We rent lifting drones to survey, cable-pulling and farm firms. We want a folding electric hexacopter; hirers fly them hard, pack them carelessly and return them dusty.

1. Payload 15 kg. Laden hover draws no more than 4,000 W, and a full load flies for at least 15 minutes.
2. Wheelbase (circle through the motor shafts) 1170 mm, which our flight-control settings are made for.
3. Folded and standing on its own feet, it fits a van bay 700 x 700 mm and 650 mm high.
4. Ready to fly without payload, no more than 15 kg, so that one person can lift it.
5. It unfolds in gloves without tools. No catch needs over 30 N. Thrust must not open a locked arm, and a catch left open must show at a glance.
6. It runs on our 44.4 V, 33 Ah packs: 150 x 226 x 73 mm, 5.2 kg, swapped without tools.
7. Our payload frames clamp to three parallel 10 mm round bars, 100 mm apart, and reach 300 mm below them. They need 2 A at pack voltage and a data connection.
8. Laden, it takes landings at 1 m/s sink on grass or tarmac without damage.
9. Use is outdoors at -10 to +40 °C, in dust and dew, not in rain.
10. Our workshop must be able to change one damaged arm with hand tools, leaving the others in place.
11. We expect 150 a year. This is a middle-priced machine: cost matters, but not ahead of repair and life.
12. The maker has a general machine shop with sheet, tube, turning, milling, printing and welding work, and outside suppliers for moulding, casting, forming, rubber, textiles, electronics, plating and standard parts.

**Design reasoning**

## What each rotor and arm must carry

The mass budget was 7.0 kg of airframe. The drawn pieces come to about 9.2 kg: six arms with their hinges at 1.0 kg, and 3.2 kg for the rest. With 5.2 kg of pack and 15 kg of payload that is 29.4 kg, or 48 N a rotor. I sized hover at 47 N, which covers only 28.7 kg. At the brief's 30 kg ceiling it is 49 N. Peak thrust is 105 N, 2.1 times that, for climbing and gusts.

Peak thrust puts 105 x 0.365 = 38 N m on a corner arm's pivot and 105 x 0.423 = 44 N m on a middle one's.

## The main choices

| Question | Chosen | Rejected, and why |
|---|---|---|
| Rotor layout | 610 mm propellers, middle pair hung below | Regular hexagon, one level: shafts 585 mm apart allow about 560 mm propellers, 16% less disc area and about 9% more hover power, before the overlap's loss |
| Folding | Down, beside the legs | Up: 468 + 423 + 43 = 934 mm high. Sideways: fore and aft arms overlap over the whole 365 mm between their pivots at one level |
| Arm lock | Sprung over-centre toggle | Threaded collar: several turns, six times, with grit in the thread. Plunger pin: needs play to enter, so the arm rattles |
| Centre frame | Two plates 36 mm apart | One 3.5 mm plate: 44 N m over a hinge block's 36 mm width is about 600 MPa, past yield |
| Arm tube | 7075 aluminium | Carbon: saves only about 0.2 kg on all six, and metal takes clamps and drilled holes simply |

## Fitting large propellers on 1170 mm

The corner arms leave at 45 degrees, so the front shafts stand 771 mm apart and their discs clear by 161 mm. Corner and middle shafts are then only 484 mm apart, and their discs overlap in plan. The middle motors therefore hang upside down, which puts their discs 126 mm lower. The overlap costs some efficiency.

## Arms that hang beside the legs

The pivots stand 468 mm up. A folded middle arm hangs at 77 degrees with its motor against the skid, and its lowest point clears the floor by about 15 mm. Much shorter legs would put it on the ground. Corner arms stop at 97 degrees.

## A hinge that thrust closes

The pivot lies 20 mm below the arm's axis and the latch 43 mm above the pivot. Thrust presses the two end faces together, so the latch sees only the arm's weight and landing shock.

Each lever pushes a short rod against eight disc springs. They are squeezed 1.2 mm for 360 N at dead centre, and 0.9 mm for 270 N when locked, 10 degrees past it. Locked, the rod closes the joint with 270 N x 46 mm = 12 N m. Its line passes 3.5 mm from the lever's pin, so opening takes 270 x 3.5 / 68 = 14 N at the tip, plus friction. An unlatched lever stands 26 degrees up.

Two conical washers load the pivot with 2,200 N. Two rims at 4.7 mm radius, with friction of 0.17, give 3.5 N m. That holds a level corner arm, at an estimated 3.1 N m. A middle arm comes to about 3.6 and may sink slowly until it is latched.

## Motor and folding blades

A direct-drive outrunner needs 1.35 N m at 3,600 rpm for 47 N, and 1.41 N m at 49 N, against 1.5 rated, before the overlap's share. Peak thrust takes its 3 N m peak. Two 698 bearings carry the 8 mm shaft.

Each blade turns on a 6 mm shoulder screw through a bronze bush. At peak thrust its root sees about 115 MPa in bending before its pull relieves it. That is high for damp nylon, so the blades are carbon-fibre epoxy; they cost more and need a spin test before the first flight. At about 1.55 g/cm³, a blade and its bush weigh about 43 g, against 38 g in nylon. Centred 130 mm from the shaft, they pull some 1,750 N at 5,350 rpm: 25 MPa on the 10 x 7 mm bush.

The tubes are 30 mm, with 1 mm walls at the corners and 0.8 mm in the middle. At its socket's mouth a middle tube sees 105 x 365 / 522 mm³ = 73 MPa. First bending is estimated at 49 Hz (corner) and 33 Hz (middle). Hover runs from about 42 Hz empty to 61 Hz laden, and meets the corner arms' 49 Hz with some 5 kg of payload.

## Plates, legs and payload bars

A hinge block's dowels sit 61 mm inside the pivot, where peak thrust makes 105 x 0.484 = 51 N m, or 1.35 kN in each plate. Two 4 mm dowels take it there, at 112 MPa on the 1.5 mm top plate. Braces tie each leg socket to both plates.

The top plate has an opening over each arm's power plug. Hatches further out, for the leads alone, would uncover only the last 6 mm of a corner arm's plug and miss a middle one by 16 mm. A plug is 17 mm long and draws out by 7.5 mm, so it needs 24.5 mm. The openings are 50 x 34 mm for the corner arms and 34 x 22 mm for the middle ones. Beside each middle opening stand two webs 13 mm wide, each with a 3.4 mm screw hole. If they take a middle arm's whole 1.35 kN, they see 1350 / (2 x 9.6 x 1.5) = 47 MPa. Each then carries 0.68 kN, and would buckle at 2.2 kN over its 34 mm with hinged ends.

The 10 mm bars span 170 mm. With the whole payload on one bar at full thrust (2.2 g), 321 N x 170 / 4 / 98 mm³ = 139 MPa. A 7 g landing makes it about 447 MPa, against a yield near 500; shared by three bars it is 149.

## Materials and processes at 150 a year

| Pieces | Material | Process, and what it asks |
|---|---|---|
| Canopy | ASA | Thermoformed from 2.5 mm sheet: sloping skirt, rounded edges, routed notches |
| Frame plates, rack panels | 7075 | Laser-cut flat, so the rack's floor joins its sides by tabs |
| Arm tubes, legs, skids | 7075 | Sawn and drilled; all shape is in the fittings |
| Hinge halves, levers, hubs and caps, leg sockets | 7075 | Milled |
| Pods, pod covers | 6061 | Milled; the pod is clamp, controller bay and motor deck in one |
| Motor bases, bells | 6061 | Turned, then milled |
| Spacers, canopy posts; rack posts, leg braces | 6061 | Turned; sawn bar |
| Payload bars, bearing spacers | 7075 | Turned |
| Pins, toggle rods, pivot sleeves, shafts | Stainless 303 | Turned; shafts ground |
| Bushes | Phosphor bronze | Turned |
| Blades | Carbon-fibre epoxy | Moulded: 1,800 a year repay tools |
| Leg tees | PA6-GF30 | Moulded: 1,200 halves a year repay tools |
| Feet; lead grips | EPDM | Moulded; cut from sheet |
| Battery pads; blade straps | Foam; fabric | Cut; cut and sewn |
| Power board | FR4 | Four layers of heavy copper |

## Power and leads

Laden hover takes about 90 A and peaks reach 270 A. The anti-spark plug, rated 150 A and 300 A peak, is also the main switch. The power board's two main terminals have twelve pins each and are rated 120 A continuous; the eight-pin size carries only 85 A. Each arm has an 80 A controller for its 45 A peak.

Two power leads and a signal lead run inside each tube. A rubber grip anchors them near the hinge, and the 24 mm that an open hinge takes draws back into the fixed half. The payload socket has supply and data; its fuse isn't in the model yet. Stator, magnet ring, controllers, bearings, springs and avionics are bought.

## Assembly and service

Hinge blocks and spacers go on the bottom plate, then rack, legs and power board. Arms are built aside and hung on their pivots. The top plate with its avionics follows, then canopy and pack.

To change an arm: pull the battery plug first, since the pliers would otherwise work beside live terminals. Take off the canopy (four screws), unplug the arm's signal lead from the flight controller, draw its power plug with long-nosed pliers through the opening above it, then remove the lever pin and pivot screw.

## Check against the brief

1. Payload: thrust suffices on paper; to be flown. Power: not shown. At 49 N the shafts take 6 x 542 W = 3.25 kW, so motor and controller must reach about 82% together, and more once the overlap's loss is worked out; to be tested. Time: 80% of 33 Ah at 90 A is 17.6 minutes; to be tested, also at -10 °C, where 15 minutes need 22.5 Ah. A pack down to an assumed 3.2 V a cell (38.4 V) gives 4,000 W at 104 A and the payload takes 2 A more. The board's main terminals carry these 106 A within their 120 A; 85 A ones would run 25% over their rating.
2. Wheelbase: met, 1170 mm.
3. Folded size: met, about 605 x 590 x 550 mm with arms hanging within 4 degrees of upright or against their stops.
4. Mass: not shown. About 9.2 + 5.2 = 14.4 kg is an estimate only 4% under the limit; to be weighed. It more than uses up the 1.5 kg allowed in hover, so pods and hinge bases must be lightened.
5. Catches: 14 N plus friction, estimated under 20 N; to be tested in gloves, since only about 10 mm is free under a locked lever's tip. Thrust closes the joint, and an open lever shows.
6. Pack: met; it slides in from the rear under two straps, with 154 mm between the posts for its 150 and 80 mm of height under the battery socket for its 73.
7. Payload: bars met, and the socket's 15 A contacts carry the 2 A. Frames clear the ground by 59 mm before the legs flex; their flex at 1 m/s has to be worked out.
8. Landing: the skids should spring back from 1.4 m/s, an estimate; to be tested.
9. Climate: to be tested. The canopy and pods aren't sealed against rain, so dust and dew get in too: the power board needs a protective lacquer.
10. Arm change: each plug lies wholly under its own opening, which is at least 34 mm long for the 24.5 mm that the plug needs, so the other arms stay in place. The change is to be tested, above all the pliers' grip in the narrower middle openings.
11. Volume suits these processes; price not costed.
12. Shop and suppliers: met.

Weak spots still open:
- The latch has no second catch; the lever needs one.
- Rotors pass through the arms' bending frequencies as they speed up, so they need balancing. At part load they hover on the corner arms' one, so those tubes' stiffness must change.
- Folded middle motors rest on the skids and will scuff, until the skids get rubber sleeves there.
- Blade straps come off for flight and can be lost; the buyer must say whether spares will do.

One that grounds it:
- The arms have no fuses of their own, so a chafed lead could start a fire. The power board needs one per arm that carries the 45 A peak and blows before the lead burns; its rating has to be worked out.

I haven't yet drawn the fuses into the model that follows. Without them, and until the blades have passed their spin test, it isn't to fly.

design.py (build123d, millimetres) builds the pieces and their assembly, and ends with product, the parts list, where each made piece names the folder of its shop programs. Its other words: bodies: what moves as one, the first standing still; joins: how the copies of a body hold; joints: a tree, each at 0 in the pose drawn; stops: copies that meet at the end of a range; loops: pins that close a linkage; springs: their two ends; cables: drawn only; order: each copy with the way it comes from, and how far; show: about six seconds of the product at work; limbs: a latch, tab or flap that bends as part of its piece; carries: the load of its use; yearly: how many are made in a year; spec: the ratings, loads, sizes and flows of such a product; drives: what moves each axis; tools: tool points with their payload; balances: it walks, flies, swims or balances. Part 1 of 3:

FILE: design.py
"""Folding industrial hexacopter, wheelbase 1170, standing folded on its skids. Nose toward -y."""
import functools
from math import acos, asin, atan2, cos, degrees, hypot, pi, radians, sin, sqrt, tan

from build123d import *


# ---- Layout
HEIGHT = 550
WHEELBASE = 1170
PIVOT_Z = 468                   # the six fold pivots above the floor
CORNER_HEADING = 45             # corner arms, from the cross axis
CORNER_SHIFT = 55               # their lines cross the centre line this far fore and aft
CORNER_PIVOT, CORNER_ARM = 180, 365     # along that line to the pivot; pivot to motor shaft
MIDDLE_PIVOT = 162
MIDDLE_ARM = WHEELBASE / 2 - MIDDLE_PIVOT
FOLD_STOP = 97                  # the knuckle's heel meets the bridge of the hinge base

# ---- Screw holes. Every screw in a tapped metal hole is set with medium thread locker
M3, M4, M5 = 3, 4, 5
M3_CLEAR, M4_CLEAR = 3.4, 4.5
TAP_DRILL = {M3: 2.5, M4: 3.3, M5: 4.2}
LEAD_IN = 0.5
DOWEL_D, DOWEL_LENGTH, DOWEL_SLIP = 4, 8, 4.05      # ISO 2338 m6 dowels: tight in the blocks, a slip fit in the plates

# ---- Arm hinge: origin on the pivot, x out along the level arm, z up
AXIS_Z = 20                     # arm axis above the pivot
KNUCKLE_R = 5.5                 # knuckles and lugs; the two halves meet at x = KNUCKLE_R
KNUCKLE_W, CHEEK_GAP, CHEEK_W, SIDE_PLAY = 12, 14, 26, 0.2
SLEEVE_LENGTH, SLEEVE_FLANGE = (CHEEK_W - CHEEK_GAP) / 2 + 0.3, 1.5     # the pressure sleeve stands proud of its cheek
CONE_WASHER_H, PIVOT_LENGTH = 1.15, 36          # each of two conical washers as fitted
BRIDGE_X = -KNUCKLE_R * (1 - cos(radians(FOLD_STOP))) / sin(radians(FOLD_STOP))
PIVOT_D, BUSH_D, BUSH_LENGTH, BUSH_FLANGE_D, BUSH_RELIEF_D = 5, 7, 5, 10.8, 8
LATCH_Z, LUG_W = 43, 19.4
STUB_D, STUB_BORE, HEAD_D, HEAD_X = 33, 30, 35, -10
BLOCK, BLOCK_FROM, BLOCK_TO, BLOCK_WINDOW = 36, -75, -47, 16
BLOCK_MID = (BLOCK_FROM + BLOCK_TO) / 2
BLOCK_SCREWS = [(BLOCK_MID + x, y) for x in (-9, 9) for y in (-14.5, 14.5)]
BLOCK_DOWELS = [(BLOCK_MID, y) for y in (-14, 14)]
BLOCK_THREAD, BLOCK_DOWEL_DEPTH = 7.5, 6.5
# The walls put the arms' first bending modes at 49 Hz (corner) and 33 Hz (middle), away from hover at 39 Hz empty and 60 Hz laden.
TUBE_D, CORNER_WALL, MIDDLE_WALL, TUBE_PLAY = 30, 1, 0.8, 0.12
SLEEVE_D, SOCKET_END, SOCKET_FLOOR, SOCKET_WAY = 33.5, 58, 12, 27
COLLAR_D, COLLAR_END = 37, 10
LUG_X, LUG_Z, LUG_R, ROD_SLOT, ROD_SLOT_Z = 14, 45, 4.5, 5, 38.8
EAR_DROP, EAR_SCREW_DROP, WAIST_DROP = 25.5, 21.7, 19           # under the tube's axis
SOCKET_SCREWS, SOCKET_PIN = (41, 52), 24
SLIT, SAW_D, SAW_DROP, SOCKET_SAW = 1.5, 40, 32.5, 42           # the slit ends in the saw's radius
TUBE_PIN_HOLE = 3.1             # a short screw in the rib's waist pins one wall of the tube and leaves its bore clear
LEAD_Z, LEAD_PITCH, POWER_LEAD_D, SIGNAL_LEAD_D = AXIS_Z - 6, 5.5, 4.6, 2.6     # the arm's three leads, over their braided sleeves
ARM_LEADS = [(LEAD_PITCH, POWER_LEAD_D), (-LEAD_PITCH, POWER_LEAD_D), (0, SIGNAL_LEAD_D)]
GRIP_X, GRIP_T, GRIP_SQUEEZE = 7, 3, 0.6        # the rubber disc that anchors them in the socket
ROOT_R = 5.5                    # blends of ribs and lugs into the sleeves

# ---- Toggle latch
LEVER_PIN_D, TRUNNION_D, LUG_TRUNNION_D, TRUNNION_LENGTH, RUNNING_PLAY = 4, 7, 6, 18, 0.04
TRUNNION_FLATS, TRUNNION_FLAT_W, TRUNNION_HOLE, TRUNNION_BOSS_R = 5.5, 9, 3.2, 5
LEVER_ARM, LEVER_LENGTH, LEVER_W, LEVER_TIP_W, LEVER_TAPER, LEVER_GAP, LEVER_TOP = 47, 68, 26, 17, 24, 20, 8.5
OVER_CENTRE = 10                # the lever's web lands on the lug this far past dead centre
LUG_REACH = hypot(LUG_X, LUG_Z - LATCH_Z)
LEVER_WEB_Z = LUG_R + LUG_REACH * sin(radians(OVER_CENTRE))
# The rod is a sprung strut: it is screwed into the lug's trunnion and slides in the lever's, against eight disc springs in series.
# They press with 65 N while the latch is open, 360 N at dead centre and 270 N locked. So the hump is 0.3, the lever snaps home
# from 4 degrees past centre, opens with 14 to 19 N at its tip, and is still pressed shut after 0.6 of wear
DISC, DISCS, DISC_PRELOAD, ROD_LIFT = (3.2, 8, 0.5, 0.7), 8, 0.2, 0.7     # a disc's bore, outside, thickness and free height
ROD_LENGTH, ROD_D, ROD_STEM_D, ROD_END, ROD_COLLAR_D, ROD_COLLAR, ROD_M3, TOMMY_D = 42, 4, 3, 4.5, 6, 4, 9, 2
ROD_GROOVE_D = 2.3              # for a DIN 6799 2.3 clip
STACK_LENGTH = DISCS * DISC[3] - DISC_PRELOAD
ROD_STEM = ROD_END + TRUNNION_FLATS / 2 + STACK_LENGTH
LOCKED_CENTRES = sqrt(LEVER_ARM ** 2 + LUG_REACH ** 2 - 2 * LEVER_ARM * LUG_REACH * cos(radians(OVER_CENTRE)))
ROD_CENTRES = LOCKED_CENTRES + ROD_LIFT         # open, with the rod's clip on its seat
ROD_TRAVEL = ROD_CENTRES + LUG_REACH - LEVER_ARM        # at dead centre
PIN_HEAD_D, PIN_HEAD, PIN_GROOVE_D, PIN_GROOVE, PIN_END = 7, 1.2, 3.2, 0.65, 2  # for a DIN 6799 3.2 clip

# ---- Motor pod: origin where the motor's axis crosses the tube's, z toward the propeller
POD_PLAN = [(-44, 18), (-22, 25), (24, 25), (40, 16)]
POD_BACK = POD_PLAN[0][0]
POD_TOP, POD_BOTTOM, POD_DECK, POD_WALL, POD_END_WALL = 18, -14, 2.5, 1.5, 7
POD_MOUTH, POD_FLOOR, POD_WAY = -86, -48, 24
POD_SCREWS, POD_PIN, POD_SAW = (-80, -69), -54, -72
COVER_SCREWS = [(x, side * y) for x, y in ((POD_BACK + POD_END_WALL / 2, 15), (POD_PLAN[-1][0] - POD_END_WALL / 2, 12)) for side in (-1, 1)]
COVER_THREAD, COVER_T, FIN_H, FIN_W, FIN_PITCH, FIN_FIRST, FIN_COUNT, FIN_LENGTH = 8, 1.6, 3.4, 1.2, 4.4, 3.6, 5, 54
ESC_SCREWS, ESC_SEAT_D = [(0, -13), (0, 13)], 8
ESC_L, ESC_W, ESC_H, ESC_PORT = 46, 34, 14, 6
PHASE_Y, PHASE_Z, BULLET_D = 3.7, (3, 7, 11), 3.5               # its sockets for the motor's bullet plugs
LAMP, LAMP_Z, LAMP_WAY = (14, 22, 3), 4, 4                      # the position lamp on the pod's nose

# ---- 6218 outrunner: origin on the pod's deck
MOTOR_D, MOTOR_H = 70, 34
FOOT_D, FOOT_T, FOOT_BOSS_D, FOOT_BOSS_H, FOOT_PCD = 68, 2, 46, 6, 38
FOOT_VENT_D, FOOT_VENT_R, FOOT_VENTS = 9, 28, 6
TOWER_D, SPIGOT_H, STATOR_SEAT_D = 26, 2.5, 30
STATOR_D, STATOR_Z, STACK, SLOTS, POLES, AIR_GAP = 62, 9, 18, 24, 28, 0.4
TOWER_TOP = STATOR_Z + STACK
BEARING_BORE, BEARING_D, BEARING_W, BEARING_SHOULDER_D = 8, 19, 6, 17           # 698 ZZ
RING_BORE, RING_Z, RING_TOP = 67, 4, 30
BELL_T, BELL_BOSS_D, BELL_BOSS_Z, BELL_NOSE_D, BELL_RIM_BORE, BELL_VENTS = 2.5, 27, 28, 11, 63, 6
SHAFT_HEAD_D, SHAFT_HEAD, SHAFT_END, SHAFT_THREAD = 12, 2, 0.3 - SPIGOT_H, 8.5
# The shaft slides into both bearings, and a screw clamps their inner rings and a spacer against the bell.
# The lower outer ring is bonded and takes the thrust; the upper one floats on a wave washer, which preloads both with 30 N.
BEARING_SPACER_D, BEARING_SPACER_BORE, WAVE_GAP = 10, 8.2, 1
BEARING_SPACER = TOWER_TOP + SPIGOT_H - 2 * BEARING_W
PRESS, SEAT_PLAY, JOURNAL_PLAY = 0.03, 0.02, 0.01                               # on the diameter; H7 seats and a g6 journal for the bearings
GROMMET_BORE, GROMMET_LIP = 6.4, 12

# ---- 24 x 8 inch folding propeller: origin on top of the bell
PROP_D, BLADE_PIVOT = 610, 25
HUB_R, HUB_END_R, HUB_T, HUB_PCD, CAP_T, CAP_PILOT = 13.5, 9, 7, 20, 2.8, 1.5
BLADE_BOLT_D, BLADE_BOLT_LENGTH, BLADE_BOLT_PILOT, BLADE_BOLT_THREAD, ROOT_T, ROOT_W = 6, 14, 2, 4.5, 7, 22
# A blade pulls 1750 N at full speed: 25 MPa on its bronze bush. The bush is pinched between a PTFE washer and a steel shim
# by two disc springs in series, squeezed 0.4 of their 0.9; the stack is all metal but for the washer, and strays by 0.2
BLADE_BUSH_D, BLADE_BUSH_WAIST, BLADE_BUSH_GROOVE, SHIM_T, BLADE_DISC = 10, 9, 3, 0.5, (6.2, 12.5, 0.35, 0.8)
HUB_TOP = HUB_T + BLADE_BOLT_LENGTH - BLADE_BOLT_PILOT - CAP_T
BLADE_Z = HUB_T + SHIM_T + ROOT_T / 2
SHIM_Z = BLADE_Z + ROOT_T / 2
BLADE_FOLD, BLADE_STOP = 93, 101
BLADE_LENGTH = PROP_D / 2 - BLADE_PIVOT
# A rotor gives 47 N, laden hover, at 3600 rpm and 1.35 N m, and 105 N at 5350 rpm and 3 N m.
# Blades are paired to 0.1 g, and each rotor is balanced with its bell to 10 g mm, which leaves 3 N in laden hover
# from the bolt, chord in plan, pitch angle, thickness, thickness at the edges, hollow of the underside
BLADE_ROWS = [(14, ROOT_W, 0, ROOT_T, ROOT_T, 0), (26, 25, 4, 5, 4.2, 0), (42, 34, 13, 4.5, 2, 0.6), (65, 43, 18, 4.3, 1.1, 1.4), (95, 46, 15, 3.9, 0.9, 1.8), (125, 43, 12.5, 3.5, 0.9, 1.8),
              (160, 39, 10, 3, 0.9, 1.7), (200, 33, 8, 2.5, 0.9, 1.5), (240, 27, 7, 2, 0.9, 1.2), (265, 21, 6, 1.7, 0.9, 0.9), (BLADE_LENGTH, 14, 6, 1.4, 0.9, 0.5)]
ROOT_WEB, ROOT_RIB, ROOT_CORED = 4.4, 2.2, 26   # the root is cored on both faces, so that it cures evenly
EDGE_BULGE = 0.6                # the most that a rounded edge stands out
CHORD_STEPS, CROWN = (0, 0.08, 0.2, 0.35, 0.55, 0.78, 1), (0, 0.55, 0.9, 1, 0.87, 0.5, 0)
STRAP_W, STRAP_T, STRAP_JOINT, STRAP_GAP, STRAP_ROOT, STRAP_OPEN, STRAP_AWAY = 45, 1.5, -12, 0.5, 24, 100, 150
HOOK_SEWN, HOOK_LAP, HOOK_T = 20, 26, 1.5       # the hook tape on either side of the strap's joint

# ---- Centre frame
# At 105 N a rotor the strips between the top plate's openings carry under a third of their buckling load; a 7 g landing on sliding feet leaves the plates under 0.6 of their yield.
PLATE_T, TOP_T, BOTTOM_T = 1.5, 1.5, 2
BOTTOM_Z = PIVOT_Z + AXIS_Z - BLOCK / 2 - BOTTOM_T       # underside of the bottom plate
FLOOR_Z = BOTTOM_Z + BOTTOM_T
TOP_Z = FLOOR_Z + BLOCK
DECK_Z = TOP_Z + TOP_T
TOP_PLAN = [(83, -164), (114, -133), (114, 133), (83, 164)]
BOTTOM_PLAN = [(46, -216), (116, -130), (116, 135), (86, 165)]
SPACER_D, SPACERS = 6, [(side * x, end * y) for x, y in ((30, 86), (44, 17)) for side in (-1, 1) for end in (-1, 1)]
POST_THREAD = 7.5
BOARD_W, BOARD_L, BOARD_R, BOARD_T, BOARD_LIFT = 76, 124, 4, 1.6, 12
BOARD_SCREWS = [(x, y) for x in (-32, 32) for y in (-57, 57)]
BOARD_Z = FLOOR_Z + BOARD_LIFT
OUTLET_X, OUTLET_PITCH, XT60_PITCH, XT60_PIN_D = 25, 34, 7.2, 2.7       # XT60 outlets, three on each long edge
TAP_AT, TAP_PITCH = (-22, 20), 4.6      # the solder holes of the avionics' fused tap; the payload's lie opposite
INLET_Y, INLET_W, INLET_L, INLET_SCREW = 146, 36, 15, 24                        # latching anti-spark panel socket
PAYLOAD_Y, PAYLOAD_PORT, PAYLOAD_SCREW = -135, (18, 8), 14                      # the payload's panel socket, under the nose
# openings in the bottom plate, for air and lightness: place, size
BOTTOM_WINDOWS = [((0, 0), (50, 90)), ((0, -180), (70, 50))]

# ---- Canopy: each facet by a point on it, its slope and the way it faces
CANOPY_RIM, CANOPY_WALL, CANOPY_R, SKIRT = 460, 1.6, 6, 87          # the wall is what a 2.5 sheet draws down to
CANOPY_X, CANOPY_NOSE, CANOPY_TAIL, CHEEK_Y, CHEEK_HEADING, QUARTER_Y = 120, -222, 172, -133, -39, 137
FACETS = [((0, 0, HEIGHT), 0, 0), ((73, 0, HEIGHT), 29, 0), ((0, -92, HEIGHT), 18, -90), ((0, 121, HEIGHT), 15, 90),
          ((0, -221, 494), 50, -90), ((44, -206, 512), 54, -50),
          ((CANOPY_X, 0, CANOPY_RIM), SKIRT, 0), ((0, CANOPY_NOSE, CANOPY_RIM), SKIRT, -90), ((0, CANOPY_TAIL, CANOPY_RIM), SKIRT, 90),
          ((CANOPY_X, CHEEK_Y, CANOPY_RIM), SKIRT, CHEEK_HEADING), ((CANOPY_X, QUARTER_Y, CANOPY_RIM), SKIRT, CORNER_HEADING)]
CANOPY_SCREWS = [(x, y) for x in (-90, 90) for y in (-75, 101)]
RECESS_Z, RECESS_D, RECESS_DRAFT, RECESS_LIP = 532, 12, 12, 2.6
NOTCH_R = 19
# where an arm passes the skirt, the way the skirt faces there, half the notch's width at the rim
NOTCHES = [((CANOPY_X - 2, 0), 0, 30), ((100, -100 - CORNER_SHIFT), CHEEK_HEADING, 21), ((100, 100 + CORNER_SHIFT), CORNER_HEADING, 20)]
CANOPY_POST_D = 8

# ---- Landing gear
# Laden, the skids' ends spring back from a sink rate of 1.4 m/s.
LEG_D, LEG_WALL, SKID_WALL, LEG_X, LEG_Y, LEG_SPLAY = 20, 0.8, 1, 103, 70, 15
PAD_D, PAD_LENGTH, PAD_END, PAD_RIBS, PAD_GROOVE, PAD_GROOVE_DEPTH, PAD_GRIP = 34, 36, 5, 4, 3.5, 3.5, 1
SKID_LENGTH, SKID_Z = 450, PAD_D / 2
SKID_X = LEG_X + (BOTTOM_Z - SKID_Z) * tan(radians(LEG_SPLAY))
LEG_SOCKET_D, LEG_SOCKET_LENGTH, LEG_SEAT, LEG_BOLT, LEG_FLANGE = 24, 42, 5, 30, (25, 44, 8)
LEG_END_GAP = 0.5               # the sawn end stays clear of the skid
LEG_EAR_FROM, LEG_EAR_T, LEG_EAR_Y, LEG_SCREW_X = 13, 4, 17, 6.5
LEG_SCREWS = [(x, y) for y in (-LEG_EAR_Y, LEG_EAR_Y) for x in (-LEG_SCREW_X, LEG_SCREW_X)]
BRACE_W, BRACE_T, BRACE_WINDOW = 20, 6, 12      # over each ear a brace ties the leg to both plates
BRACE_DOWEL_DEPTH = DOWEL_LENGTH - LEG_EAR_T - BOTTOM_T
LEG_LENGTH = (BOTTOM_Z - SKID_Z) / cos(radians(LEG_SPLAY)) - LEG_SEAT - LEG_D / 2 - LEG_END_GAP
TEE_D, TEE_LENGTH, TEE_HEIGHT, TEE_BORE_FROM, TEE_GAP = 25, 40, 38, 4, 0.25
TEE_BORE = LEG_D - 0.06         # the halves pinch the tubes
TEE_EAR_X, TEE_EARS, TEE_EAR_T, TEE_BOSS_H, TEE_PILOT = 15.2, (15.5, 33), 3, 7, 2.4
PEG_D, PEG_H, PEG_Z, PEG_PLAY = 4, 1.6, 24, 0.2         # pegs in the tees locate leg and skid
LEG_HOLES = [(LEG_BOLT - LEG_SEAT, M3_CLEAR, 90), (LEG_LENGTH + LEG_END_GAP + LEG_D / 2 - PEG_Z, PEG_D, 90)]
SKID_HOLES = [(SKID_LENGTH / 2 + y, PEG_D, 0) for y in (-LEG_Y, LEG_Y)]

# ---- Rack and battery
RACK_X, RACK_FRONT, RACK_BACK, RACK_BOTTOM, RACK_TOP, RACK_FLOOR_Z = 85, -108, 138, 358, 464, 372      # RACK_X: inside the side plates
RACK_POST, RACK_POST_Y, RACK_POST_SCREWS = 8, 100, (390, 450)
RACK_POST_X = RACK_X - RACK_POST / 2
RACK_POST_FOOT = RACK_FLOOR_Z + PLATE_T
RACK_COLUMNS, RACK_CELL, RACK_BAR, RACK_ROWS, RACK_REAR_WINDOW = 4, 48, 8, ((378, 407), (415, 456)), 24
# The rods are rails for 10 mm tube clamps; the floor is open above each, with 10 of room under the battery
RACK_ROD_D, RACK_ROD_PITCH, RACK_ROD_Z, ROD_THREAD, FLOOR_WINDOW = 10, 100, 364, 10, (90, 24)
RACK_RODS = (-RACK_ROD_PITCH, 0, RACK_ROD_PITCH)
KNOB_D, KNOB_H = 10, 12         # thumb screws hold the front rod
TAB, TAB_PLAY, FLOOR_TABS, FRONT_TOP, FRONT_SCREWS = 16, 0.2, (-80, -24, 40, 118), 408, (380, 401)
BATTERY, BATTERY_Y, BATTERY_PAD = (150, 226, 73), 11, (20, 210, 6)      # 12S 33 Ah, on two foam strips on the rack's floor
BATTERY_Z = RACK_POST_FOOT + BATTERY_PAD[2]
BELT_W, BELT_T, BELT_X = 20, 1.5, 62
BELT_SLOTS = [(x, BATTERY_Y + end * (BATTERY[1] + BELT_T) / 2) for x in (-BELT_X, BELT_X) for end in (-1, 1)]

# ---- Avionics on the top plate: place, size, all
TAPE_T = 2
CONTROLLER_AT, CONTROLLER = (0, -20), (48, 72, 20)
RECEIVER_AT, RECEIVER_D, RECEIVER_H = (0, -125), 56, 15
HUB_AT, BUS_HUB = (0, 62), (56, 36, 12)
RADIO_AT, RADIO = (24, 120), (44, 56, 20)
MODULE_AT, POWER_MODULE = (-34, 120), (34, 54, 14)
MAIN_LEAD_X, MAIN_LEAD_Z, TERMINAL_Y = 10, 15, 48       # the battery's leads, above the bottom plate
TERMINAL, TERMINAL_H, TERMINAL_PITCH, TERMINAL_PIN_D, TERMINAL_HOLE = 16, 6, 4.435, 1.85, 5.3       # M5 board terminals, with twelve pins round the screw
TERMINAL_PINS = [(x * TERMINAL_PITCH / 2, y * TERMINAL_PITCH / 2) for x in (-3, -1, 1, 3) for y in (-3, -1, 1, 3) if max(abs(x), abs(y)) > 1]
RING_LUG_D, LUG_T = 10, 1.2     # the main leads' ring lugs
TERMINALS, TERMINAL_Z = [(x, TERMINAL_Y) for x in (MAIN_LEAD_X, -MAIN_LEAD_X)], BOARD_Z + BOARD_T + TERMINAL_H
SENSOR_AT, SENSOR = (MAIN_LEAD_X, 104), (20, 14, 26)
# openings in the top plate, over the arms' plugs: place, size
HATCHES = [((side * x, y), size) for side in (-1, 1) for x, y, size in ((55, -41, (50, 34)), (47, 0, (34, 22)), (55, 41, (50, 34)))]

# ---- The six arms, round the ring: heading, shift of the arm's line, pivot, length, angle as it hangs, motor upside down, strap from the motor.
# The middle motors hang under their arms, so that their discs pass below those of the corners; folded, they lean on the skids.
SKID_REACH = (SKID_X - MIDDLE_PIVOT, PIVOT_Z - SKID_Z)
MIDDLE_FOLD = 90 - degrees(atan2(*SKID_REACH) + asin((POD_TOP + MOTOR_H + LEG_D / 2 - AXIS_Z) / hypot(*SKID_REACH)))
ARMS = [(-CORNER_HEADING, -CORNER_SHIFT, CORNER_PIVOT, CORNER_ARM, 90, False, 80), (0, 0, MIDDLE_PIVOT, MIDDLE_ARM, MIDDLE_FOLD, True, 55),
        (CORNER_HEADING, CORNER_SHIFT, CORNER_PIVOT, CORNER_ARM, FOLD_STOP, False, 82), (180 - CORNER_HEADING, CORNER_SHIFT, CORNER_PIVOT, CORNER_ARM, 92, False, 70),
        (180, 0, MIDDLE_PIVOT, MIDDLE_ARM, MIDDLE_FOLD, True, 55), (180 + CORNER_HEADING, -CORNER_SHIFT, CORNER_PIVOT, CORNER_ARM, 86, False, 70)]
UP = (Align.CENTER, Align.CENTER, Align.MIN)
DOWN = (Align.CENTER, Align.CENTER, Align.MAX)
AFT = (Align.CENTER, Align.MIN)


def toggle(fold):
    """The lever's and the rod's angles above level with the arm so many degrees down."""
    lug = (Rot(0, fold, 0) * Pos(LUG_X, 0, LUG_Z)).position
    x, z = lug.X, lug.Z - LATCH_Z
    lever = atan2(z, x) + acos((LEVER_ARM ** 2 + x * x + z * z - ROD_CENTRES ** 2) / (2 * LEVER_ARM * hypot(x, z)))
    return degrees(lever), degrees(atan2(z - LEVER_ARM * sin(lever), x - LEVER_ARM * cos(lever)))


class Arm:
    """The frames of one arm's links as it hangs."""

    def __init__(self, number, heading, shift, pivot, length, fold, inverted, strap_at):
        self.n, self.length, self.fold, self.inverted, self.strap_at = number, length, fold, inverted, strap_at
        self.turns = -1 if number % 2 else 1            # seen from above, 1 is anticlockwise
        self.hinge = Pos(0, shift, PIVOT_Z) * Rot(0, 0, heading) * Pos(pivot, 0, 0)
        self.arm = self.hinge * Rot(0, fold, 0)
        self.lever_angle, self.rod_angle = toggle(fold)
        self.lever = self.hinge * Pos(0, 0, LATCH_Z) * Rot(0, -self.lever_angle, 0)
        self.rod = self.lever * Pos(LEVER_ARM, 0, 0) * Rot(0, self.lever_angle - self.rod_angle, 0)
        self.pod = self.arm * Pos(length, 0, AXIS_Z) * Rot(180 * inverted, 0, 0)
        self.motor = self.pod * Pos(0, 0, POD_TOP)
        self.hub = self.motor * Pos(0, 0, MOTOR_H)
        self.bolts = [self.hub * Pos(0, side * BLADE_PIVOT, 0) for side in (1, -1)]
        self.blades = [bolt * Pos(0, 0, BLADE_Z) * Rot(0, 0, side * (90 + BLADE_FOLD)) * Rot(180 * inverted, 0, 0) for bolt, side in zip(self.bolts, (1, -1))]
        self.strap = self.pod * Pos(-strap_at - STRAP_W / 2, 0, 0) * Rot(0, 0, 180 * (self.turns < 0))


arms = [Arm(n + 1, *row) for n, row in enumerate(ARMS)]
legs = [Rot(0, 0, turn) * Pos(LEG_X, y, BOTTOM_Z) for turn in (0, 180) for y in (-LEG_Y, LEG_Y)]
SPLAY = Rot(0, -LEG_SPLAY, 0)
skids = [Rot(0, 0, turn) * Pos(SKID_X, 0, SKID_Z) for turn in (0, 180)]
tees = [skid * Pos(0, y, 0) * SPLAY * Rot(0, 0, 90) for skid in skids for y in (-LEG_Y, LEG_Y)]
outlets = [Rot(0, 0, turn) * Pos(OUTLET_X, k * OUTLET_PITCH, BOARD_Z + BOARD_T) for turn in (0, 180) for k in (-1, 0, 1)]
HINGE_SCREWS = [tuple((a.hinge * Pos(x, y, 0)).position)[:2] for a in arms for x, y in BLOCK_SCREWS]
GEAR_SCREWS = [tuple((leg * Pos(x, y, 0)).position)[:2] for leg in legs for x, y in LEG_SCREWS]
HINGE_DOWELS = [tuple((a.hinge * Pos(x, y, 0)).position)[:2] for a in arms for x, y in BLOCK_DOWELS]
BRACES = [tuple((leg * Pos(0, y, 0)).position)[:2] for leg in legs for y in (-LEG_EAR_Y, LEG_EAR_Y)]
RACK_POSTS = [(x, y) for x in (-RACK_POST_X, RACK_POST_X) for y in (-RACK_POST_Y, RACK_POST_Y)]
INLET_SCREWS = [(x, INLET_Y) for x in (-INLET_SCREW, INLET_SCREW)]
PAYLOAD_SCREWS = [(x, PAYLOAD_Y) for x in (-PAYLOAD_SCREW, PAYLOAD_SCREW)]
FOOT_SCREWS = [(x * FOOT_PCD / sqrt(8), y * FOOT_PCD / sqrt(8)) for x in (-1, 1) for y in (-1, 1)]
HUB_SCREWS = [(x * HUB_PCD / sqrt(8), y * HUB_PCD / sqrt(8)) for x in (-1, 1) for y in (-1, 1)]


# ---------------------------------------------------------------- shared features
def both_sides(half):
    """An outline that is symmetric about the y axis, from its right half."""
    return [*half, *[(-x, y) for x, y in reversed(half)]]


def rounded(points, radius):
    with BuildSketch() as outline:
        Polygon(*points, align=None)
        fillet(outline.vertices(), radius)
    return outline.sketch


def sleeve_section(x, z, d, ribs, blend):
    """A section across x: a round of d at height z with ribs (width, reach up or down from its axis), blended in."""
    with BuildSketch(Plane.YZ.offset(x)) as section:
        with Locations((0, z)):
            Circle(d / 2)
            for width, reach in ribs:
                Rectangle(width, abs(reach), align=(Align.CENTER, Align.MIN if reach > 0 else Align.MAX))
        fillet([v for v in section.vertices() if abs(hypot(v.X, v.Y - z) - d / 2) < 1e-4 and any(abs(abs(v.X) - w / 2) < 1e-4 for w, _ in ribs)], blend)
    return section.sketch


def turned(points):
    """A solid of revolution about z from (radius, z) corners."""
    with BuildPart() as part:
        with BuildSketch(Plane.XZ):
            Polygon(*points, align=None)
        revolve(axis=Axis.Z)
    return part.part


def tapped(d, depth):
    """A blind tapped hole down from z = 0: the thread, the tap drill below it and the drill's point."""
    r, drilled = TAP_DRILL[d] / 2, depth + d * 0.6
    return turned([(0, 0), (0, -drilled - r * 0.6), (r, -drilled), (r, -depth), (d / 2, -depth), (d / 2, 0)])


def blind(d, depth):
    """A blind hole down from z = 0, with the drill's point."""
    return turned([(0, 0), (0, -depth - d * 0.3), (d / 2, -depth), (d / 2, 0)])


def tube_seat(length, d):
    """The bore for a tube, from its mouth at z = 0 down, with a lead-in."""
    r = (d + TUBE_PLAY) / 2
    return turned([(0, 0), (0, -length), (r, -length), (r, -LEAD_IN), (r + LEAD_IN, 0)])


def cable_way(length, d):
    """A bore down from z = 0, eased at both mouths."""
    r = d / 2
    return turned([(0, 0), (0, -length), (r + LEAD_IN, -length), (r, LEAD_IN - length), (r, -LEAD_IN), (r + LEAD_IN, 0)])


def clamp_cuts(screws, pin, saw, away):
    """What makes a ribbed sleeve about the x axis a clamp: the slit, the screw holes across it, and the thread for the tube's pin."""
    with BuildPart() as cuts:
        with BuildSketch(Plane.XZ):
            with Locations((saw + away * SAW_D / 2, -SAW_DROP)):
                SlotCenterToCenter(SAW_D, SAW_D)
        extrude(amount=SLIT / 2, both=True)
        with Locations(*[Location((x, 0, -EAR_SCREW_DROP), (90, 0, 0)) for x in screws]):
            Cylinder(M3_CLEAR / 2, KNUCKLE_W, align=UP)
            Cylinder(M3 / 2, KNUCKLE_W, align=DOWN)
        with Locations((pin, 0, 0)):
            Cylinder(M3 / 2, EAR_DROP, align=DOWN)
    return cuts.part


def pillar(d, length, thread, depth):
    """A round pillar along z, tapped at both ends."""
    with BuildPart() as part:
        Cylinder(d / 2, length, align=UP)
        chamfer(part.edges().filter_by(GeomType.CIRCLE), 0.3)
        with Locations(Pos(0, 0, length), Rot(180, 0, 0)):
            add(tapped(thread, depth), mode=Mode.SUBTRACT)
    return part.part


def tube(d, wall, length, holes, through=True):
    """Drawn tube along x, with cross holes through both walls or one: (place, diameter, angle from y)."""
    with BuildPart() as part:
        with BuildSketch(Plane.YZ):
            Circle(d / 2)
            Circle(d / 2 - wall, mode=Mode.SUBTRACT)
        extrude(amount=length)
        for x, hole_d, angle in holes:
            with Locations((x, 0, 0)):
                Cylinder(hole_d / 2, 2 * d, rotation=(90 + angle, 0, 0), align=Align.CENTER if through else UP, mode=Mode.SUBTRACT)
    return part.part


# ---------------------------------------------------------------- arm hinge
def make_hinge_base():
    """The fixed half: a block between the plates, a stub through the canopy, and a head with the pivot's cheeks and the lever's lug."""
    with BuildPart() as base:
        with BuildSketch(Plane.YZ.offset(BLOCK_FROM)):
            with Locations((0, AXIS_Z)):
                RectangleRounded(BLOCK, BLOCK, 1)
        extrude(amount=BLOCK_TO - BLOCK_FROM)
        with BuildSketch(Plane.YZ.offset(BLOCK_TO)):
            with Locations((0, AXIS_Z)):
                Circle(STUB_D / 2)
        extrude(amount=HEAD_X - BLOCK_TO)
        extrude(sleeve_section(HEAD_X, AXIS_Z, HEAD_D, [(LUG_W, LATCH_Z + KNUCKLE_R - AXIS_Z), (CHEEK_W, -AXIS_Z - KNUCKLE_R)], 3.5), amount=KNUCKLE_R - HEAD_X)
        with BuildSketch(Plane.XZ):                     # round the cheeks and the lug, and slope the lug's back
            Rectangle(2 * KNUCKLE_R, 2 * KNUCKLE_R, align=(Align.MIN, Align.MAX))
            Circle(KNUCKLE_R, mode=Mode.SUBTRACT)
            with Locations((0, LATCH_Z)):
                back = KNUCKLE_R * sqrt(2)
                Polygon((0, 0), (2 * KNUCKLE_R, 0), (2 * KNUCKLE_R, back), (HEAD_X, back), (HEAD_X, back + HEAD_X), (-back / 2, back / 2), align=None)
                Circle(KNUCKLE_R, mode=Mode.SUBTRACT)
        extrude(amount=BLOCK, both=True, mode=Mode.SUBTRACT)
        with Locations(Location((KNUCKLE_R, 0, AXIS_Z), (0, 90, 0))):
            add(cable_way(KNUCKLE_R - BLOCK_FROM, STUB_BORE), mode=Mode.SUBTRACT)
        with Locations((BRIDGE_X, -CHEEK_GAP / 2, 0)):
            Box(BLOCK, CHEEK_GAP + SLEEVE_FLANGE + SIDE_PLAY, AXIS_Z, align=(Align.MIN, Align.MIN, Align.CENTER), mode=Mode.SUBTRACT)
        Cylinder(BUSH_D / 2, BLOCK, rotation=(-90, 0, 0), align=UP, mode=Mode.SUBTRACT)     # for the pressure sleeve
        for x, z, d in ((0, 0, PIVOT_D), (0, LATCH_Z, LEVER_PIN_D), (BLOCK_MID, AXIS_Z, BLOCK_WINDOW)):
            with Locations((x, 0, z)):
                Cylinder(d / 2, 2 * BLOCK, rotation=(90, 0, 0), mode=Mode.SUBTRACT)
        with Locations((BLOCK_MID, 0, AXIS_Z)):
            Cylinder(BLOCK_WINDOW / 2, BLOCK, mode=Mode.SUBTRACT)
        for places, hole in ((BLOCK_SCREWS, tapped(M3, BLOCK_THREAD)), (BLOCK_DOWELS, blind(DOWEL_D, BLOCK_DOWEL_DEPTH))):
            with Locations(*[Pos(x, y, AXIS_Z) * Rot(turn, 0, 0) * Pos(0, 0, BLOCK / 2) for x, y in places for turn in (0, 180)]):
                add(hole, mode=Mode.SUBTRACT)
    return base.part


def make_hinge_socket():
    """The moving half: a slit sleeve for the tube, with the knuckle below and the toggle's forked lug above."""
    rib, lug = (KNUCKLE_W, -EAR_DROP), (LUG_W, LUG_Z + LUG_R - AXIS_Z)
    with BuildPart() as socket:
        extrude(sleeve_section(KNUCKLE_R, AXIS_Z, COLLAR_D, [rib, lug], ROOT_R), amount=COLLAR_END - KNUCKLE_R)
        extrude(sleeve_section(COLLAR_END, AXIS_Z, SLEEVE_D, [rib, lug], ROOT_R), amount=LUG_X + LUG_R - COLLAR_END)
        extrude(sleeve_section(LUG_X + LUG_R, AXIS_Z, SLEEVE_D, [rib], ROOT_R), amount=SOCKET_END - LUG_X - LUG_R)
        with BuildSketch(Plane.XZ):
            Circle(KNUCKLE_R)
            Rectangle(KNUCKLE_R, 2 * KNUCKLE_R, align=(Align.MIN, Align.CENTER))
        extrude(amount=KNUCKLE_W / 2, both=True)
        with BuildSketch(Plane.XZ):                     # waist between heel and ears; round end of the lug
            waist = AXIS_Z - WAIST_DROP
            add(rounded([(2, -16), (40, -16), (34, waist), (18, waist)], 4.5))
            with Locations((LUG_X, LUG_Z)):
                Rectangle(2 * LUG_R, 2 * LUG_R, align=(Align.MIN, Align.MIN))
                Circle(LUG_R, mode=Mode.SUBTRACT)
        extrude(amount=COLLAR_D, both=True, mode=Mode.SUBTRACT)
        with Locations(Location((SOCKET_END, 0, AXIS_Z), (0, 90, 0))):
            add(tube_seat(SOCKET_END - SOCKET_FLOOR, TUBE_D), mode=Mode.SUBTRACT)
            add(cable_way(SOCKET_END - KNUCKLE_R, SOCKET_WAY), mode=Mode.SUBTRACT)
        with Locations((LUG_X, 0, ROD_SLOT_Z)):
            Box(LUG_W, ROD_SLOT, LUG_W, align=UP, mode=Mode.SUBTRACT)
        for x, z, d in ((0, 0, BUSH_D), (LUG_X, LUG_Z, LUG_TRUNNION_D)):
            with Locations((x, 0, z)):
                Cylinder(d / 2, COLLAR_D, rotation=(90, 0, 0), mode=Mode.SUBTRACT)
        with Locations((0, 0, AXIS_Z)):
            add(clamp_cuts(SOCKET_SCREWS, SOCKET_PIN, SOCKET_SAW, 1), mode=Mode.SUBTRACT)
    return socket.part


def lever_channel():
    half = [(-LEVER_W, LEVER_GAP / 2), (LEVER_TAPER - 2, LEVER_GAP / 2), (LEVER_ARM + 8, 4.5)]
    return rounded([*[(x, -y) for x, y in half], *reversed(half)], 3.5)


def make_lever():
    """A channel that straddles both lugs; origin on its pin."""
    with BuildPart() as lever:
        with BuildSketch(Plane.XZ) as side:
            Polygon((-KNUCKLE_R, 0), (LEVER_ARM, 0), (LEVER_LENGTH, 4.5), (LEVER_LENGTH, LEVER_TOP), (-KNUCKLE_R, LEVER_TOP), align=None)
            Circle(KNUCKLE_R)
            with Locations((LEVER_ARM, 0)):
                Circle(TRUNNION_BOSS_R)
            fillet([v for v in side.vertices() if 0 < v.X < LEVER_LENGTH - 1 and -1 < v.Y < 3], 8)
            fillet(side.vertices().group_by(Axis.Y)[-1].sort_by(Axis.X)[0], 5)
            fillet(side.vertices().group_by(Axis.X)[-1], 1.5)
        extrude(amount=LEVER_W / 2, both=True)
        with BuildSketch() as plan:
            Polygon((-LEVER_W, -LEVER_W / 2), (LEVER_TAPER, -LEVER_W / 2), (LEVER_LENGTH, -LEVER_TIP_W / 2), (LEVER_LENGTH, LEVER_TIP_W / 2), (LEVER_TAPER, LEVER_W / 2), (-LEVER_W, LEVER_W / 2), align=None)
            fillet(plan.vertices().group_by(Axis.X)[-1], 4)
        extrude(amount=LEVER_W, both=True, mode=Mode.INTERSECT)
        with BuildSketch(Plane.XY.offset(LEVER_WEB_Z)):
            add(lever_channel())
        extrude(amount=-LEVER_W, mode=Mode.SUBTRACT)
        for x, d in ((0, LEVER_PIN_D), (LEVER_ARM, TRUNNION_D)):
            with Locations((x, 0, 0)):
                Cylinder(d / 2, 2 * LEVER_W, rotation=(90, 0, 0), mode=Mode.SUBTRACT)
    return lever.part


def trunnion(d, hole):
    """The cross pin at an end of the toggle's rod."""
    with BuildPart() as pin:
        Cylinder((d - RUNNING_PLAY) / 2, TRUNNION_LENGTH)
        chamfer(pin.edges().filter_by(GeomType.CIRCLE), LEAD_IN)
        Cylinder(hole / 2, 2 * d, rotation=(0, 90, 0), mode=Mode.SUBTRACT)
    return pin.part


def make_lever_trunnion():
    """The rod slides through it; one flat seats the rod's clip, the other its springs."""
    with BuildPart() as pin:
        add(trunnion(TRUNNION_D, TRUNNION_HOLE))
        with Locations(*[(side * (TRUNNION_FLATS + TRUNNION_D) / 2, 0, 0) for side in (-1, 1)]):
            Box(TRUNNION_D, TRUNNION_D, TRUNNION_FLAT_W, mode=Mode.SUBTRACT)
    return pin.part


def make_lug_trunnion():
    return trunnion(LUG_TRUNNION_D, M3)


def make_toggle_rod():
    """Stem, spring collar, shank and thread. It is turned by the cross hole until, locked, its clip stands 0.7 off its seat; a nylon patch on the thread keeps it so."""
    groove = ROD_END - TRUNNION_FLATS / 2
    with BuildPart() as rod:
        for d, start, end in ((ROD_STEM_D, 0, groove - PIN_GROOVE), (ROD_GROOVE_D, groove - PIN_GROOVE, groove), (ROD_STEM_D, groove, ROD_STEM), (ROD_COLLAR_D, ROD_STEM, ROD_STEM + ROD_COLLAR),
                              (ROD_D, ROD_STEM + ROD_COLLAR, ROD_LENGTH - ROD_M3), (M3, ROD_LENGTH - ROD_M3, ROD_LENGTH)):
            with Locations((0, 0, start)):
                Cylinder(d / 2, end - start, align=UP)
        ends = rod.edges().filter_by(GeomType.CIRCLE).sort_by(Axis.Z)
        chamfer([ends[0], ends[-1]], 0.3)
        with Locations((0, 0, ROD_STEM + ROD_COLLAR / 2)):
            Cylinder(TOMMY_D / 2, 2 * ROD_COLLAR_D, rotation=(90, 0, 0), mode=Mode.SUBTRACT)
    return rod.part


def make_lever_pin():
    with BuildPart() as pin:
        Cylinder(PIN_HEAD_D / 2, PIN_HEAD, align=UP)
        Cylinder((LEVER_PIN_D - RUNNING_PLAY) / 2, LEVER_W + PIN_END, align=DOWN)
        ends = pin.edges().filter_by(GeomType.CIRCLE).sort_by(Axis.Z)
        chamfer([ends[0], ends[-1]], 0.3)
        with Locations((0, 0, -LEVER_W - 0.1)):
            Cylinder(LEVER_PIN_D, PIN_GROOVE, align=DOWN, mode=Mode.SUBTRACT)
            Cylinder(PIN_GROOVE_D / 2, PIN_GROOVE, align=DOWN)
    return pin.part


def make_pivot_bush():
    """Pressed into the knuckle; the rim of its flange is a friction face of the hinge."""
    with BuildPart() as bush:
        Cylinder(BUSH_FLANGE_D / 2, (CHEEK_GAP - KNUCKLE_W) / 2, align=UP)
        Cylinder((BUSH_D + PRESS) / 2, BUSH_LENGTH, align=DOWN)
        chamfer(bush.edges().filter_by(GeomType.CIRCLE).sort_by(Axis.Z)[0], 0.3)
        with Locations((0, 0, (CHEEK_GAP - KNUCKLE_W) / 2)):
            CounterSinkHole(PIVOT_D / 2, BUSH_RELIEF_D / 2, counter_sink_angle=118)
    return bush.part


def make_pivot_sleeve():
    """Slides in one cheek; the tail of its flange lies on the bridge, so that it can't turn. Through it the pivot's nut and conical
    washers press the knuckle onto the other cheek: 2200 N on two rims at radius 4.7 give 3.5 N m, against 3.1 of a level arm's weight."""
    with BuildPart() as sleeve:
        with BuildSketch() as flange:
            Circle(BUSH_FLANGE_D / 2)
            Rectangle(-BRIDGE_X - RUNNING_PLAY, BUSH_FLANGE_D, align=(Align.MAX, Align.CENTER))
            fillet(flange.vertices().group_by(Axis.X)[0], 1)
        extrude(amount=SLEEVE_FLANGE)
        Cylinder((BUSH_D - RUNNING_PLAY) / 2, SLEEVE_LENGTH, align=UP)
        chamfer(sleeve.edges().sort_by(Axis.Z)[-1], 0.3)
        Hole(PIVOT_D / 2)
    return sleeve.part


def make_lead_grip():
    """Pressed into the socket's cable way. It holds the leads clear of the joint's faces and lets none of their slack into the tube."""
    with BuildPart() as grip:
        with BuildSketch():
            Circle((SOCKET_WAY + GRIP_SQUEEZE) / 2)
            for y, d in ARM_LEADS:
                with Locations((AXIS_Z - LEAD_Z, y)):
                    Circle(d / 2, mode=Mode.SUBTRACT)
        extrude(amount=GRIP_T)
    return grip.part


def tube_length(arm):
    return arm + POD_FLOOR - SOCKET_FLOOR


def tube_pins(arm, inverted):
    return [(SOCKET_PIN - SOCKET_FLOOR, TUBE_PIN_HOLE, 90), (arm + POD_PIN - SOCKET_FLOOR, TUBE_PIN_HOLE, -90 if inverted else 90)]


def make_corner_tube():
    return tube(TUBE_D, CORNER_WALL, tube_length(CORNER_ARM), tube_pins(CORNER_ARM, False), through=False)


def make_middle_tube():
    return tube(TUBE_D, MIDDLE_WALL, tube_length(MIDDLE_ARM), tube_pins(MIDDLE_ARM, True), through=False)


# ---------------------------------------------------------------- motor pod
def pod_plan():
    with BuildSketch() as plan:
        Polygon(*[(x, -y) for x, y in POD_PLAN], *reversed(POD_PLAN), align=None)
        fillet([v for v in plan.vertices() if POD_BACK < v.X < POD_PLAN[-1][0]], 20)
        fillet(plan.vertices().group_by(Axis.X)[-1], 5)
    return plan.sketch


def pod_clamp():
    return sleeve_section(POD_MOUTH, 0, SLEEVE_D, [(KNUCKLE_W, -EAR_DROP)], ROOT_R)


def pod_bay():
    # the rear wall and two bosses in the nose take the cover's screws
    with BuildSketch() as bay:
        add(pod_plan())
        offset(amount=-POD_WALL)
        with Locations((POD_BACK + POD_END_WALL, 0)):
            Rectangle(2 * MOTOR_D, MOTOR_D, align=(Align.MIN, Align.CENTER), mode=Mode.INTERSECT)
        with Locations(*[(x + POD_END_WALL, y + y / abs(y) * POD_END_WALL) for x, y in COVER_SCREWS[2:]]):
            RectangleRounded(3 * POD_END_WALL, 3 * POD_END_WALL, POD_END_WALL / 2, mode=Mode.SUBTRACT)
        offset(amount=-4.2)
        offset(amount=4.2)
    return bay.sketch


def make_motor_pod():
    """Tube clamp, controller bay and the motor's deck in one piece."""
    with BuildPart() as pod:
        with BuildSketch(Plane.XY.offset(POD_BOTTOM)):
            add(pod_plan())
        extrude(amount=POD_TOP - POD_BOTTOM)
        extrude(pod_clamp(), amount=POD_BACK - POD_MOUTH)
        with BuildSketch(Plane.XZ):                     # the rib runs out behind the ears
            add(rounded([(-68, -40), (-30, -40), (-30, -WAIST_DROP), (-61, -WAIST_DROP)], 4.5))
        extrude(amount=SLEEVE_D, both=True, mode=Mode.SUBTRACT)
        with BuildSketch(Plane.XY.offset(POD_BOTTOM)):
            add(pod_bay())
        extrude(amount=POD_TOP - POD_DECK - POD_BOTTOM, mode=Mode.SUBTRACT)
        with Locations(Location((POD_MOUTH, 0, 0), (0, -90, 0))):
            add(tube_seat(POD_FLOOR - POD_MOUTH, TUBE_D), mode=Mode.SUBTRACT)
            Cylinder(POD_WAY / 2, POD_BACK + 10 - POD_MOUTH, align=DOWN, mode=Mode.SUBTRACT)
        add(clamp_cuts(POD_SCREWS, POD_PIN, POD_SAW, -1), mode=Mode.SUBTRACT)
        with BuildSketch(Plane.XY.offset(POD_TOP)):
            Circle(TOWER_D / 2)
            with Locations(*FOOT_SCREWS):
                Circle(M4_CLEAR / 2)
            with Locations((-FOOT_VENT_R, 0)):          # phase leads
                Circle(FOOT_VENT_D / 2)
        extrude(amount=-POD_DECK, mode=Mode.SUBTRACT)
        with Locations((POD_PLAN[-1][0], 0, LAMP_Z)):
            Cylinder(LAMP_WAY / 2, POD_END_WALL, rotation=(0, 90, 0), mode=Mode.SUBTRACT)
        with Locations(*[Location((x, y, POD_BOTTOM), (180, 0, 0)) for x, y in COVER_SCREWS]):
            add(tapped(M3, COVER_THREAD), mode=Mode.SUBTRACT)
    return pod.part


def make_pod_cover():
    """Closes the bay and cools the controller: two banks of fins, on its outer side, z up."""
    with BuildPart() as cover:
        extrude(pod_plan(), amount=COVER_T)
        with BuildSketch(Plane.XY.offset(COVER_T)):
            for k in range(FIN_COUNT):
                with Locations(*[(0, side * (FIN_FIRST + k * FIN_PITCH)) for side in (-1, 1)]):
                    Rectangle(FIN_LENGTH - 8 * (k == FIN_COUNT - 1), FIN_W)
            with Locations(*ESC_SCREWS):
                Circle(ESC_SEAT_D / 2 + 1, mode=Mode.SUBTRACT)
        extrude(amount=FIN_H)
        with Locations(*COVER_SCREWS, *ESC_SCREWS):
            Hole(M3_CLEAR / 2)
    return cover.part


# ---------------------------------------------------------------- motor
def make_motor_base():
    seat, shoulder, upper = (BEARING_D + SEAT_PLAY) / 2, BEARING_SHOULDER_D / 2, TOWER_TOP - BEARING_W - WAVE_GAP
    tower = (TOWER_D - RUNNING_PLAY) / 2
    with BuildPart() as base:
        with BuildSketch(Plane.XZ):
            Polygon((seat + 0.3, -SPIGOT_H), (tower - LEAD_IN, -SPIGOT_H), (tower, LEAD_IN - SPIGOT_H), (tower, 0), (FOOT_D / 2, 0), (FOOT_D / 2, FOOT_T),
                    (FOOT_BOSS_D / 2, FOOT_T), (FOOT_BOSS_D / 2, FOOT_BOSS_H), (STATOR_SEAT_D / 2, FOOT_BOSS_H), (STATOR_SEAT_D / 2, STATOR_Z),
                    (tower, STATOR_Z), (tower, TOWER_TOP - LEAD_IN), (tower - LEAD_IN, TOWER_TOP), (seat + 0.3, TOWER_TOP), (seat, TOWER_TOP - 0.3),
                    (seat, upper), (shoulder, upper), (shoulder, BEARING_W - SPIGOT_H), (seat, BEARING_W - SPIGOT_H), (seat, 0.3 - SPIGOT_H), align=None)
        revolve(axis=Axis.Z)
        with Locations(*FOOT_SCREWS):
            Hole(M4 / 2)
        with PolarLocations(FOOT_VENT_R, FOOT_VENTS):
            Hole(FOOT_VENT_D / 2)
    return base.part


def make_motor_bell():
    """The vented cap that carries magnet ring, shaft and propeller."""
    under, spigot = MOTOR_H - BELL_T, (RING_BORE - RUNNING_PLAY) / 2
    with BuildPart() as bell:
        with BuildSketch(Plane.XZ):
            Polygon((BEARING_BORE / 2, TOWER_TOP), (BELL_NOSE_D / 2, TOWER_TOP), (BELL_NOSE_D / 2, BELL_BOSS_Z), (BELL_BOSS_D / 2, BELL_BOSS_Z), (BELL_BOSS_D / 2, under),
                    (BELL_RIM_BORE / 2, under), (BELL_RIM_BORE / 2, TOWER_TOP + 0.2), (spigot - 0.3, TOWER_TOP + 0.2), (spigot, TOWER_TOP + 0.5), (spigot, RING_TOP), (MOTOR_D / 2, RING_TOP),
                    (MOTOR_D / 2, MOTOR_H - 1.5), (MOTOR_D / 2 - 1.5, MOTOR_H), (BEARING_BORE / 2, MOTOR_H), align=None)
        revolve(axis=Axis.Z)
        with BuildSketch(Plane.XY.offset(MOTOR_H)) as vents:
            Circle(BELL_RIM_BORE / 2 - 3.5)
            Circle(BELL_BOSS_D / 2 + 3, mode=Mode.SUBTRACT)
            with PolarLocations(MOTOR_D / 4, BELL_VENTS, start_angle=90):
                Rectangle(MOTOR_D / 2, 7, mode=Mode.SUBTRACT)
            fillet(vents.vertices(), 3.2)
        extrude(amount=-BELL_T, mode=Mode.SUBTRACT)
        with Locations(*[(x, y, MOTOR_H) for x, y in HUB_SCREWS]):
            Hole(M3 / 2)
    return bell.part


def make_motor_shaft():
    """Pressed into the bell up to its head, which centres the hub; ground for the bearings, and tapped for the screw that clamps them."""
    r, head = (BEARING_BORE - JOURNAL_PLAY) / 2, (SHAFT_HEAD_D - RUNNING_PLAY) / 2
    with BuildPart() as shaft:
        with BuildSketch(Plane.XZ):
            Polygon((0, SHAFT_END), (r - 0.4, SHAFT_END), (r, SHAFT_END + 0.4), (r, TOWER_TOP), ((BEARING_BORE + PRESS) / 2, TOWER_TOP), ((BEARING_BORE + PRESS) / 2, MOTOR_H),
                    (head, MOTOR_H), (head, MOTOR_H + SHAFT_HEAD - 0.3), (head - 0.3, MOTOR_H + SHAFT_HEAD), (0, MOTOR_H + SHAFT_HEAD), align=None)
        revolve(axis=Axis.Z)
        with Locations(Location((0, 0, SHAFT_END), (180, 0, 0))):
            add(tapped(M5, SHAFT_THREAD), mode=Mode.SUBTRACT)
    return shaft.part


def make_bearing_spacer():
    return ring(BEARING_SPACER_BORE, BEARING_SPACER_D, BEARING_SPACER)

def make_stator():
    """Bought: lamination stack of 24 teeth, each with its coil."""
    with BuildPart() as stator:
        with BuildSketch(Plane.XY.offset(STATOR_Z)):
            Circle(STATOR_D / 2)
            Circle(TOWER_D / 2, mode=Mode.SUBTRACT)
            with PolarLocations(STATOR_D / 2 - 4, SLOTS, start_angle=180 / SLOTS):
                Rectangle(12, 1.2, mode=Mode.SUBTRACT)
        extrude(amount=STACK)
        with Locations((0, 0, STATOR_Z + STACK / 2)):
            with PolarLocations(STATOR_D / 2 - 6, SLOTS):
                Box(9, 4.2, STACK + 5)
    return stator.part


def make_magnet_ring():
    """Bought: steel ring with 28 bonded magnets."""
    with BuildPart() as ring:
        with BuildSketch(Plane.XY.offset(RING_Z)):
            Circle(MOTOR_D / 2)
            Circle(RING_BORE / 2, mode=Mode.SUBTRACT)
        extrude(amount=RING_TOP - RING_Z)
        with Locations((0, 0, STATOR_Z)):
            with PolarLocations(STATOR_D / 2 + AIR_GAP, POLES):
                Box(2.5, 5.6, STACK, align=(Align.MIN, Align.CENTER, Align.MIN))
    return ring.part


def make_speed_controller():
    """Bought: potted board on a heat spreader, two capacitors on top; a keyed socket for supply and throttle behind, three for the phases in front."""
    with BuildPart() as esc:
        with BuildSketch():
            RectangleRounded(ESC_L, ESC_W, 3)
        extrude(amount=ESC_H)
        with Locations(*[(10, y, ESC_H + 4) for y in (-6, 6)]):
            Cylinder(5, 20, rotation=(0, 90, 0))
        with Locations(*ESC_SCREWS):
            Cylinder(M3 / 2, 8, align=UP, mode=Mode.SUBTRACT)
        extrude(Pos(-ESC_L / 2, 0, LEAD_Z - AXIS_Z - POD_BOTTOM) * xt60_key(20, 8), amount=ESC_PORT, mode=Mode.SUBTRACT)
        with Locations(*[(ESC_L / 2, PHASE_Y, z) for z in PHASE_Z]):
            Cylinder(BULLET_D / 2, 2 * ESC_PORT, rotation=(0, 90, 0), mode=Mode.SUBTRACT)
    return esc.part


# ---------------------------------------------------------------- propeller
def hub_plan():
    lean = asin((HUB_R - HUB_END_R) / BLADE_PIVOT)
    half = [(HUB_R * cos(lean), HUB_R * sin(lean)), (HUB_END_R * cos(lean), BLADE_PIVOT + HUB_END_R * sin(lean))]
    with BuildSketch() as plan:
        with BuildLine():
            Line(*half)
            ThreePointArc(half[1], (0, BLADE_PIVOT + HUB_END_R), (-half[1][0], half[1][1]))
            Line((-half[1][0], half[1][1]), (-half[0][0], half[0][1]))
            mirror(about=Plane.XZ)
            for side in (-1, 1):
                ThreePointArc((side * half[0][0], half[0][1]), (side * HUB_R, 0), (side * half[0][0], -half[0][1]))
        make_face()
    return plan.sketch


def make_propeller_hub():
    """The lower blade plate; its boss spaces the cap and stops the blades."""
    with BuildPart() as hub:
        extrude(hub_plan(), amount=HUB_T, dir=(0, 0, 1))
        with Locations((0, 0, HUB_T)):
            Cylinder(HUB_R, HUB_TOP - HUB_T, align=UP)
        Hole(SHAFT_HEAD_D / 2)
        with Locations(*HUB_SCREWS):
            Hole(M3_CLEAR / 2)
        with Locations((0, BLADE_PIVOT), (0, -BLADE_PIVOT)):
            Hole(M5 / 2)
        with Locations((0, BLADE_PIVOT, HUB_T), (0, -BLADE_PIVOT, HUB_T)):      # seats for the blade screws' shoulders
            Cylinder(BLADE_BOLT_D / 2, BLADE_BOLT_PILOT, align=DOWN, mode=Mode.SUBTRACT)
    return hub.part


def make_hub_cap():
    """Its pilot centres it in the hub; the blade screws clock it before the hub's screws go in."""
    with BuildPart() as cap:
        extrude(hub_plan(), amount=CAP_T, dir=(0, 0, 1))
        Cylinder((SHAFT_HEAD_D - RUNNING_PLAY) / 2, CAP_PILOT, align=DOWN)
        chamfer(cap.edges().sort_by(Axis.Z)[0], 0.3)
        with Locations(*HUB_SCREWS):
            Hole(M3_CLEAR / 2)
        with Locations((0, BLADE_PIVOT), (0, -BLADE_PIVOT)):
            Hole(BLADE_BOLT_D / 2)
    return cap.part


def blade_curve(x, chord, pitch, lift, arch):
    """From the leading edge, toward -y, to the trailing edge: the chord line, lifted and arched."""
    return Edge.make_spline([Vector(x, chord * (0.5 - s), chord * (0.5 - s) * tan(radians(pitch)) + lift + arch * c) for s, c in zip(CHORD_STEPS, CROWN)], parameters=list(CHORD_STEPS))


def edge_bulge(edge):
    return min(0.4 * edge, EDGE_BULGE)


def blade_section(x, chord, pitch, thick, edge, hollow):
    # an undercambered aerofoil with a round nose; its trailing edge is rounded too, so that fibre and resin fill it
    bulge = Vector(0, edge_bulge(edge), 0)
    back, belly = (blade_curve(x, chord - 2 * bulge.Y, pitch, lift, arch) for lift, arch in ((edge / 2, hollow + thick - edge), (-edge / 2, hollow)))
    return Face(Wire([back, Edge.make_three_point_arc(back @ 1, (back @ 1 + belly @ 1) / 2 - bulge, belly @ 1),
                      belly, Edge.make_three_point_arc(belly @ 0, (back @ 0 + belly @ 0) / 2 + bulge, back @ 0)]))


def make_blade_bush():
    """Moulded into the blade's eye, which grips its waist."""
    with BuildPart() as bush:
        Cylinder(BLADE_BUSH_D / 2, ROOT_T)
        Cylinder(BLADE_BUSH_D, BLADE_BUSH_GROOVE, mode=Mode.SUBTRACT)
        Cylinder(BLADE_BUSH_WAIST / 2, BLADE_BUSH_GROOVE)
        Hole(BLADE_BOLT_D / 2)
    return bush.part


@functools.cache
def make_blade_ccw():
    """Origin on its bolt, span along x."""
    root, land = BLADE_ROWS[0], ROOT_W / 2 - EDGE_BULGE
    with BuildPart() as blade:
        loft([blade_section(*row) for row in BLADE_ROWS])
        extrude(blade_section(0, *root[1:]), amount=root[0], dir=(1, 0, 0))
        with BuildSketch(Plane.YZ):
            with BuildLine():
                Polyline((land, ROOT_T / 2), (0, ROOT_T / 2), (0, -ROOT_T / 2), (land, -ROOT_T / 2))
                ThreePointArc((land, -ROOT_T / 2), (ROOT_W / 2, 0), (land, ROOT_T / 2))
            make_face()
        revolve(axis=Axis.Z, revolution_arc=180)
        with BuildSketch(mode=Mode.PRIVATE) as core:
            with Locations(((ROOT_CORED + ROOT_RIB - ROOT_W / 2) / 2, 0)):
                SlotOverall(ROOT_CORED - ROOT_RIB + ROOT_W / 2, ROOT_W - 2 * ROOT_RIB)
            Circle(BLADE_BUSH_D / 2 + ROOT_RIB, mode=Mode.SUBTRACT)
        for face in (Plane.XY, Plane.XY.rotated((180, 0, 0))):
            extrude(face.offset(ROOT_WEB / 2) * core.sketch, amount=ROOT_T, mode=Mode.SUBTRACT)
        Hole(BLADE_BUSH_WAIST / 2)
        add(make_blade_bush(), mode=Mode.SUBTRACT)
    return blade.part


def make_blade_cw():
    with BuildPart() as blade:
        add(mirror(make_blade_ccw(), Plane.XZ, mode=Mode.PRIVATE))
    return blade.part
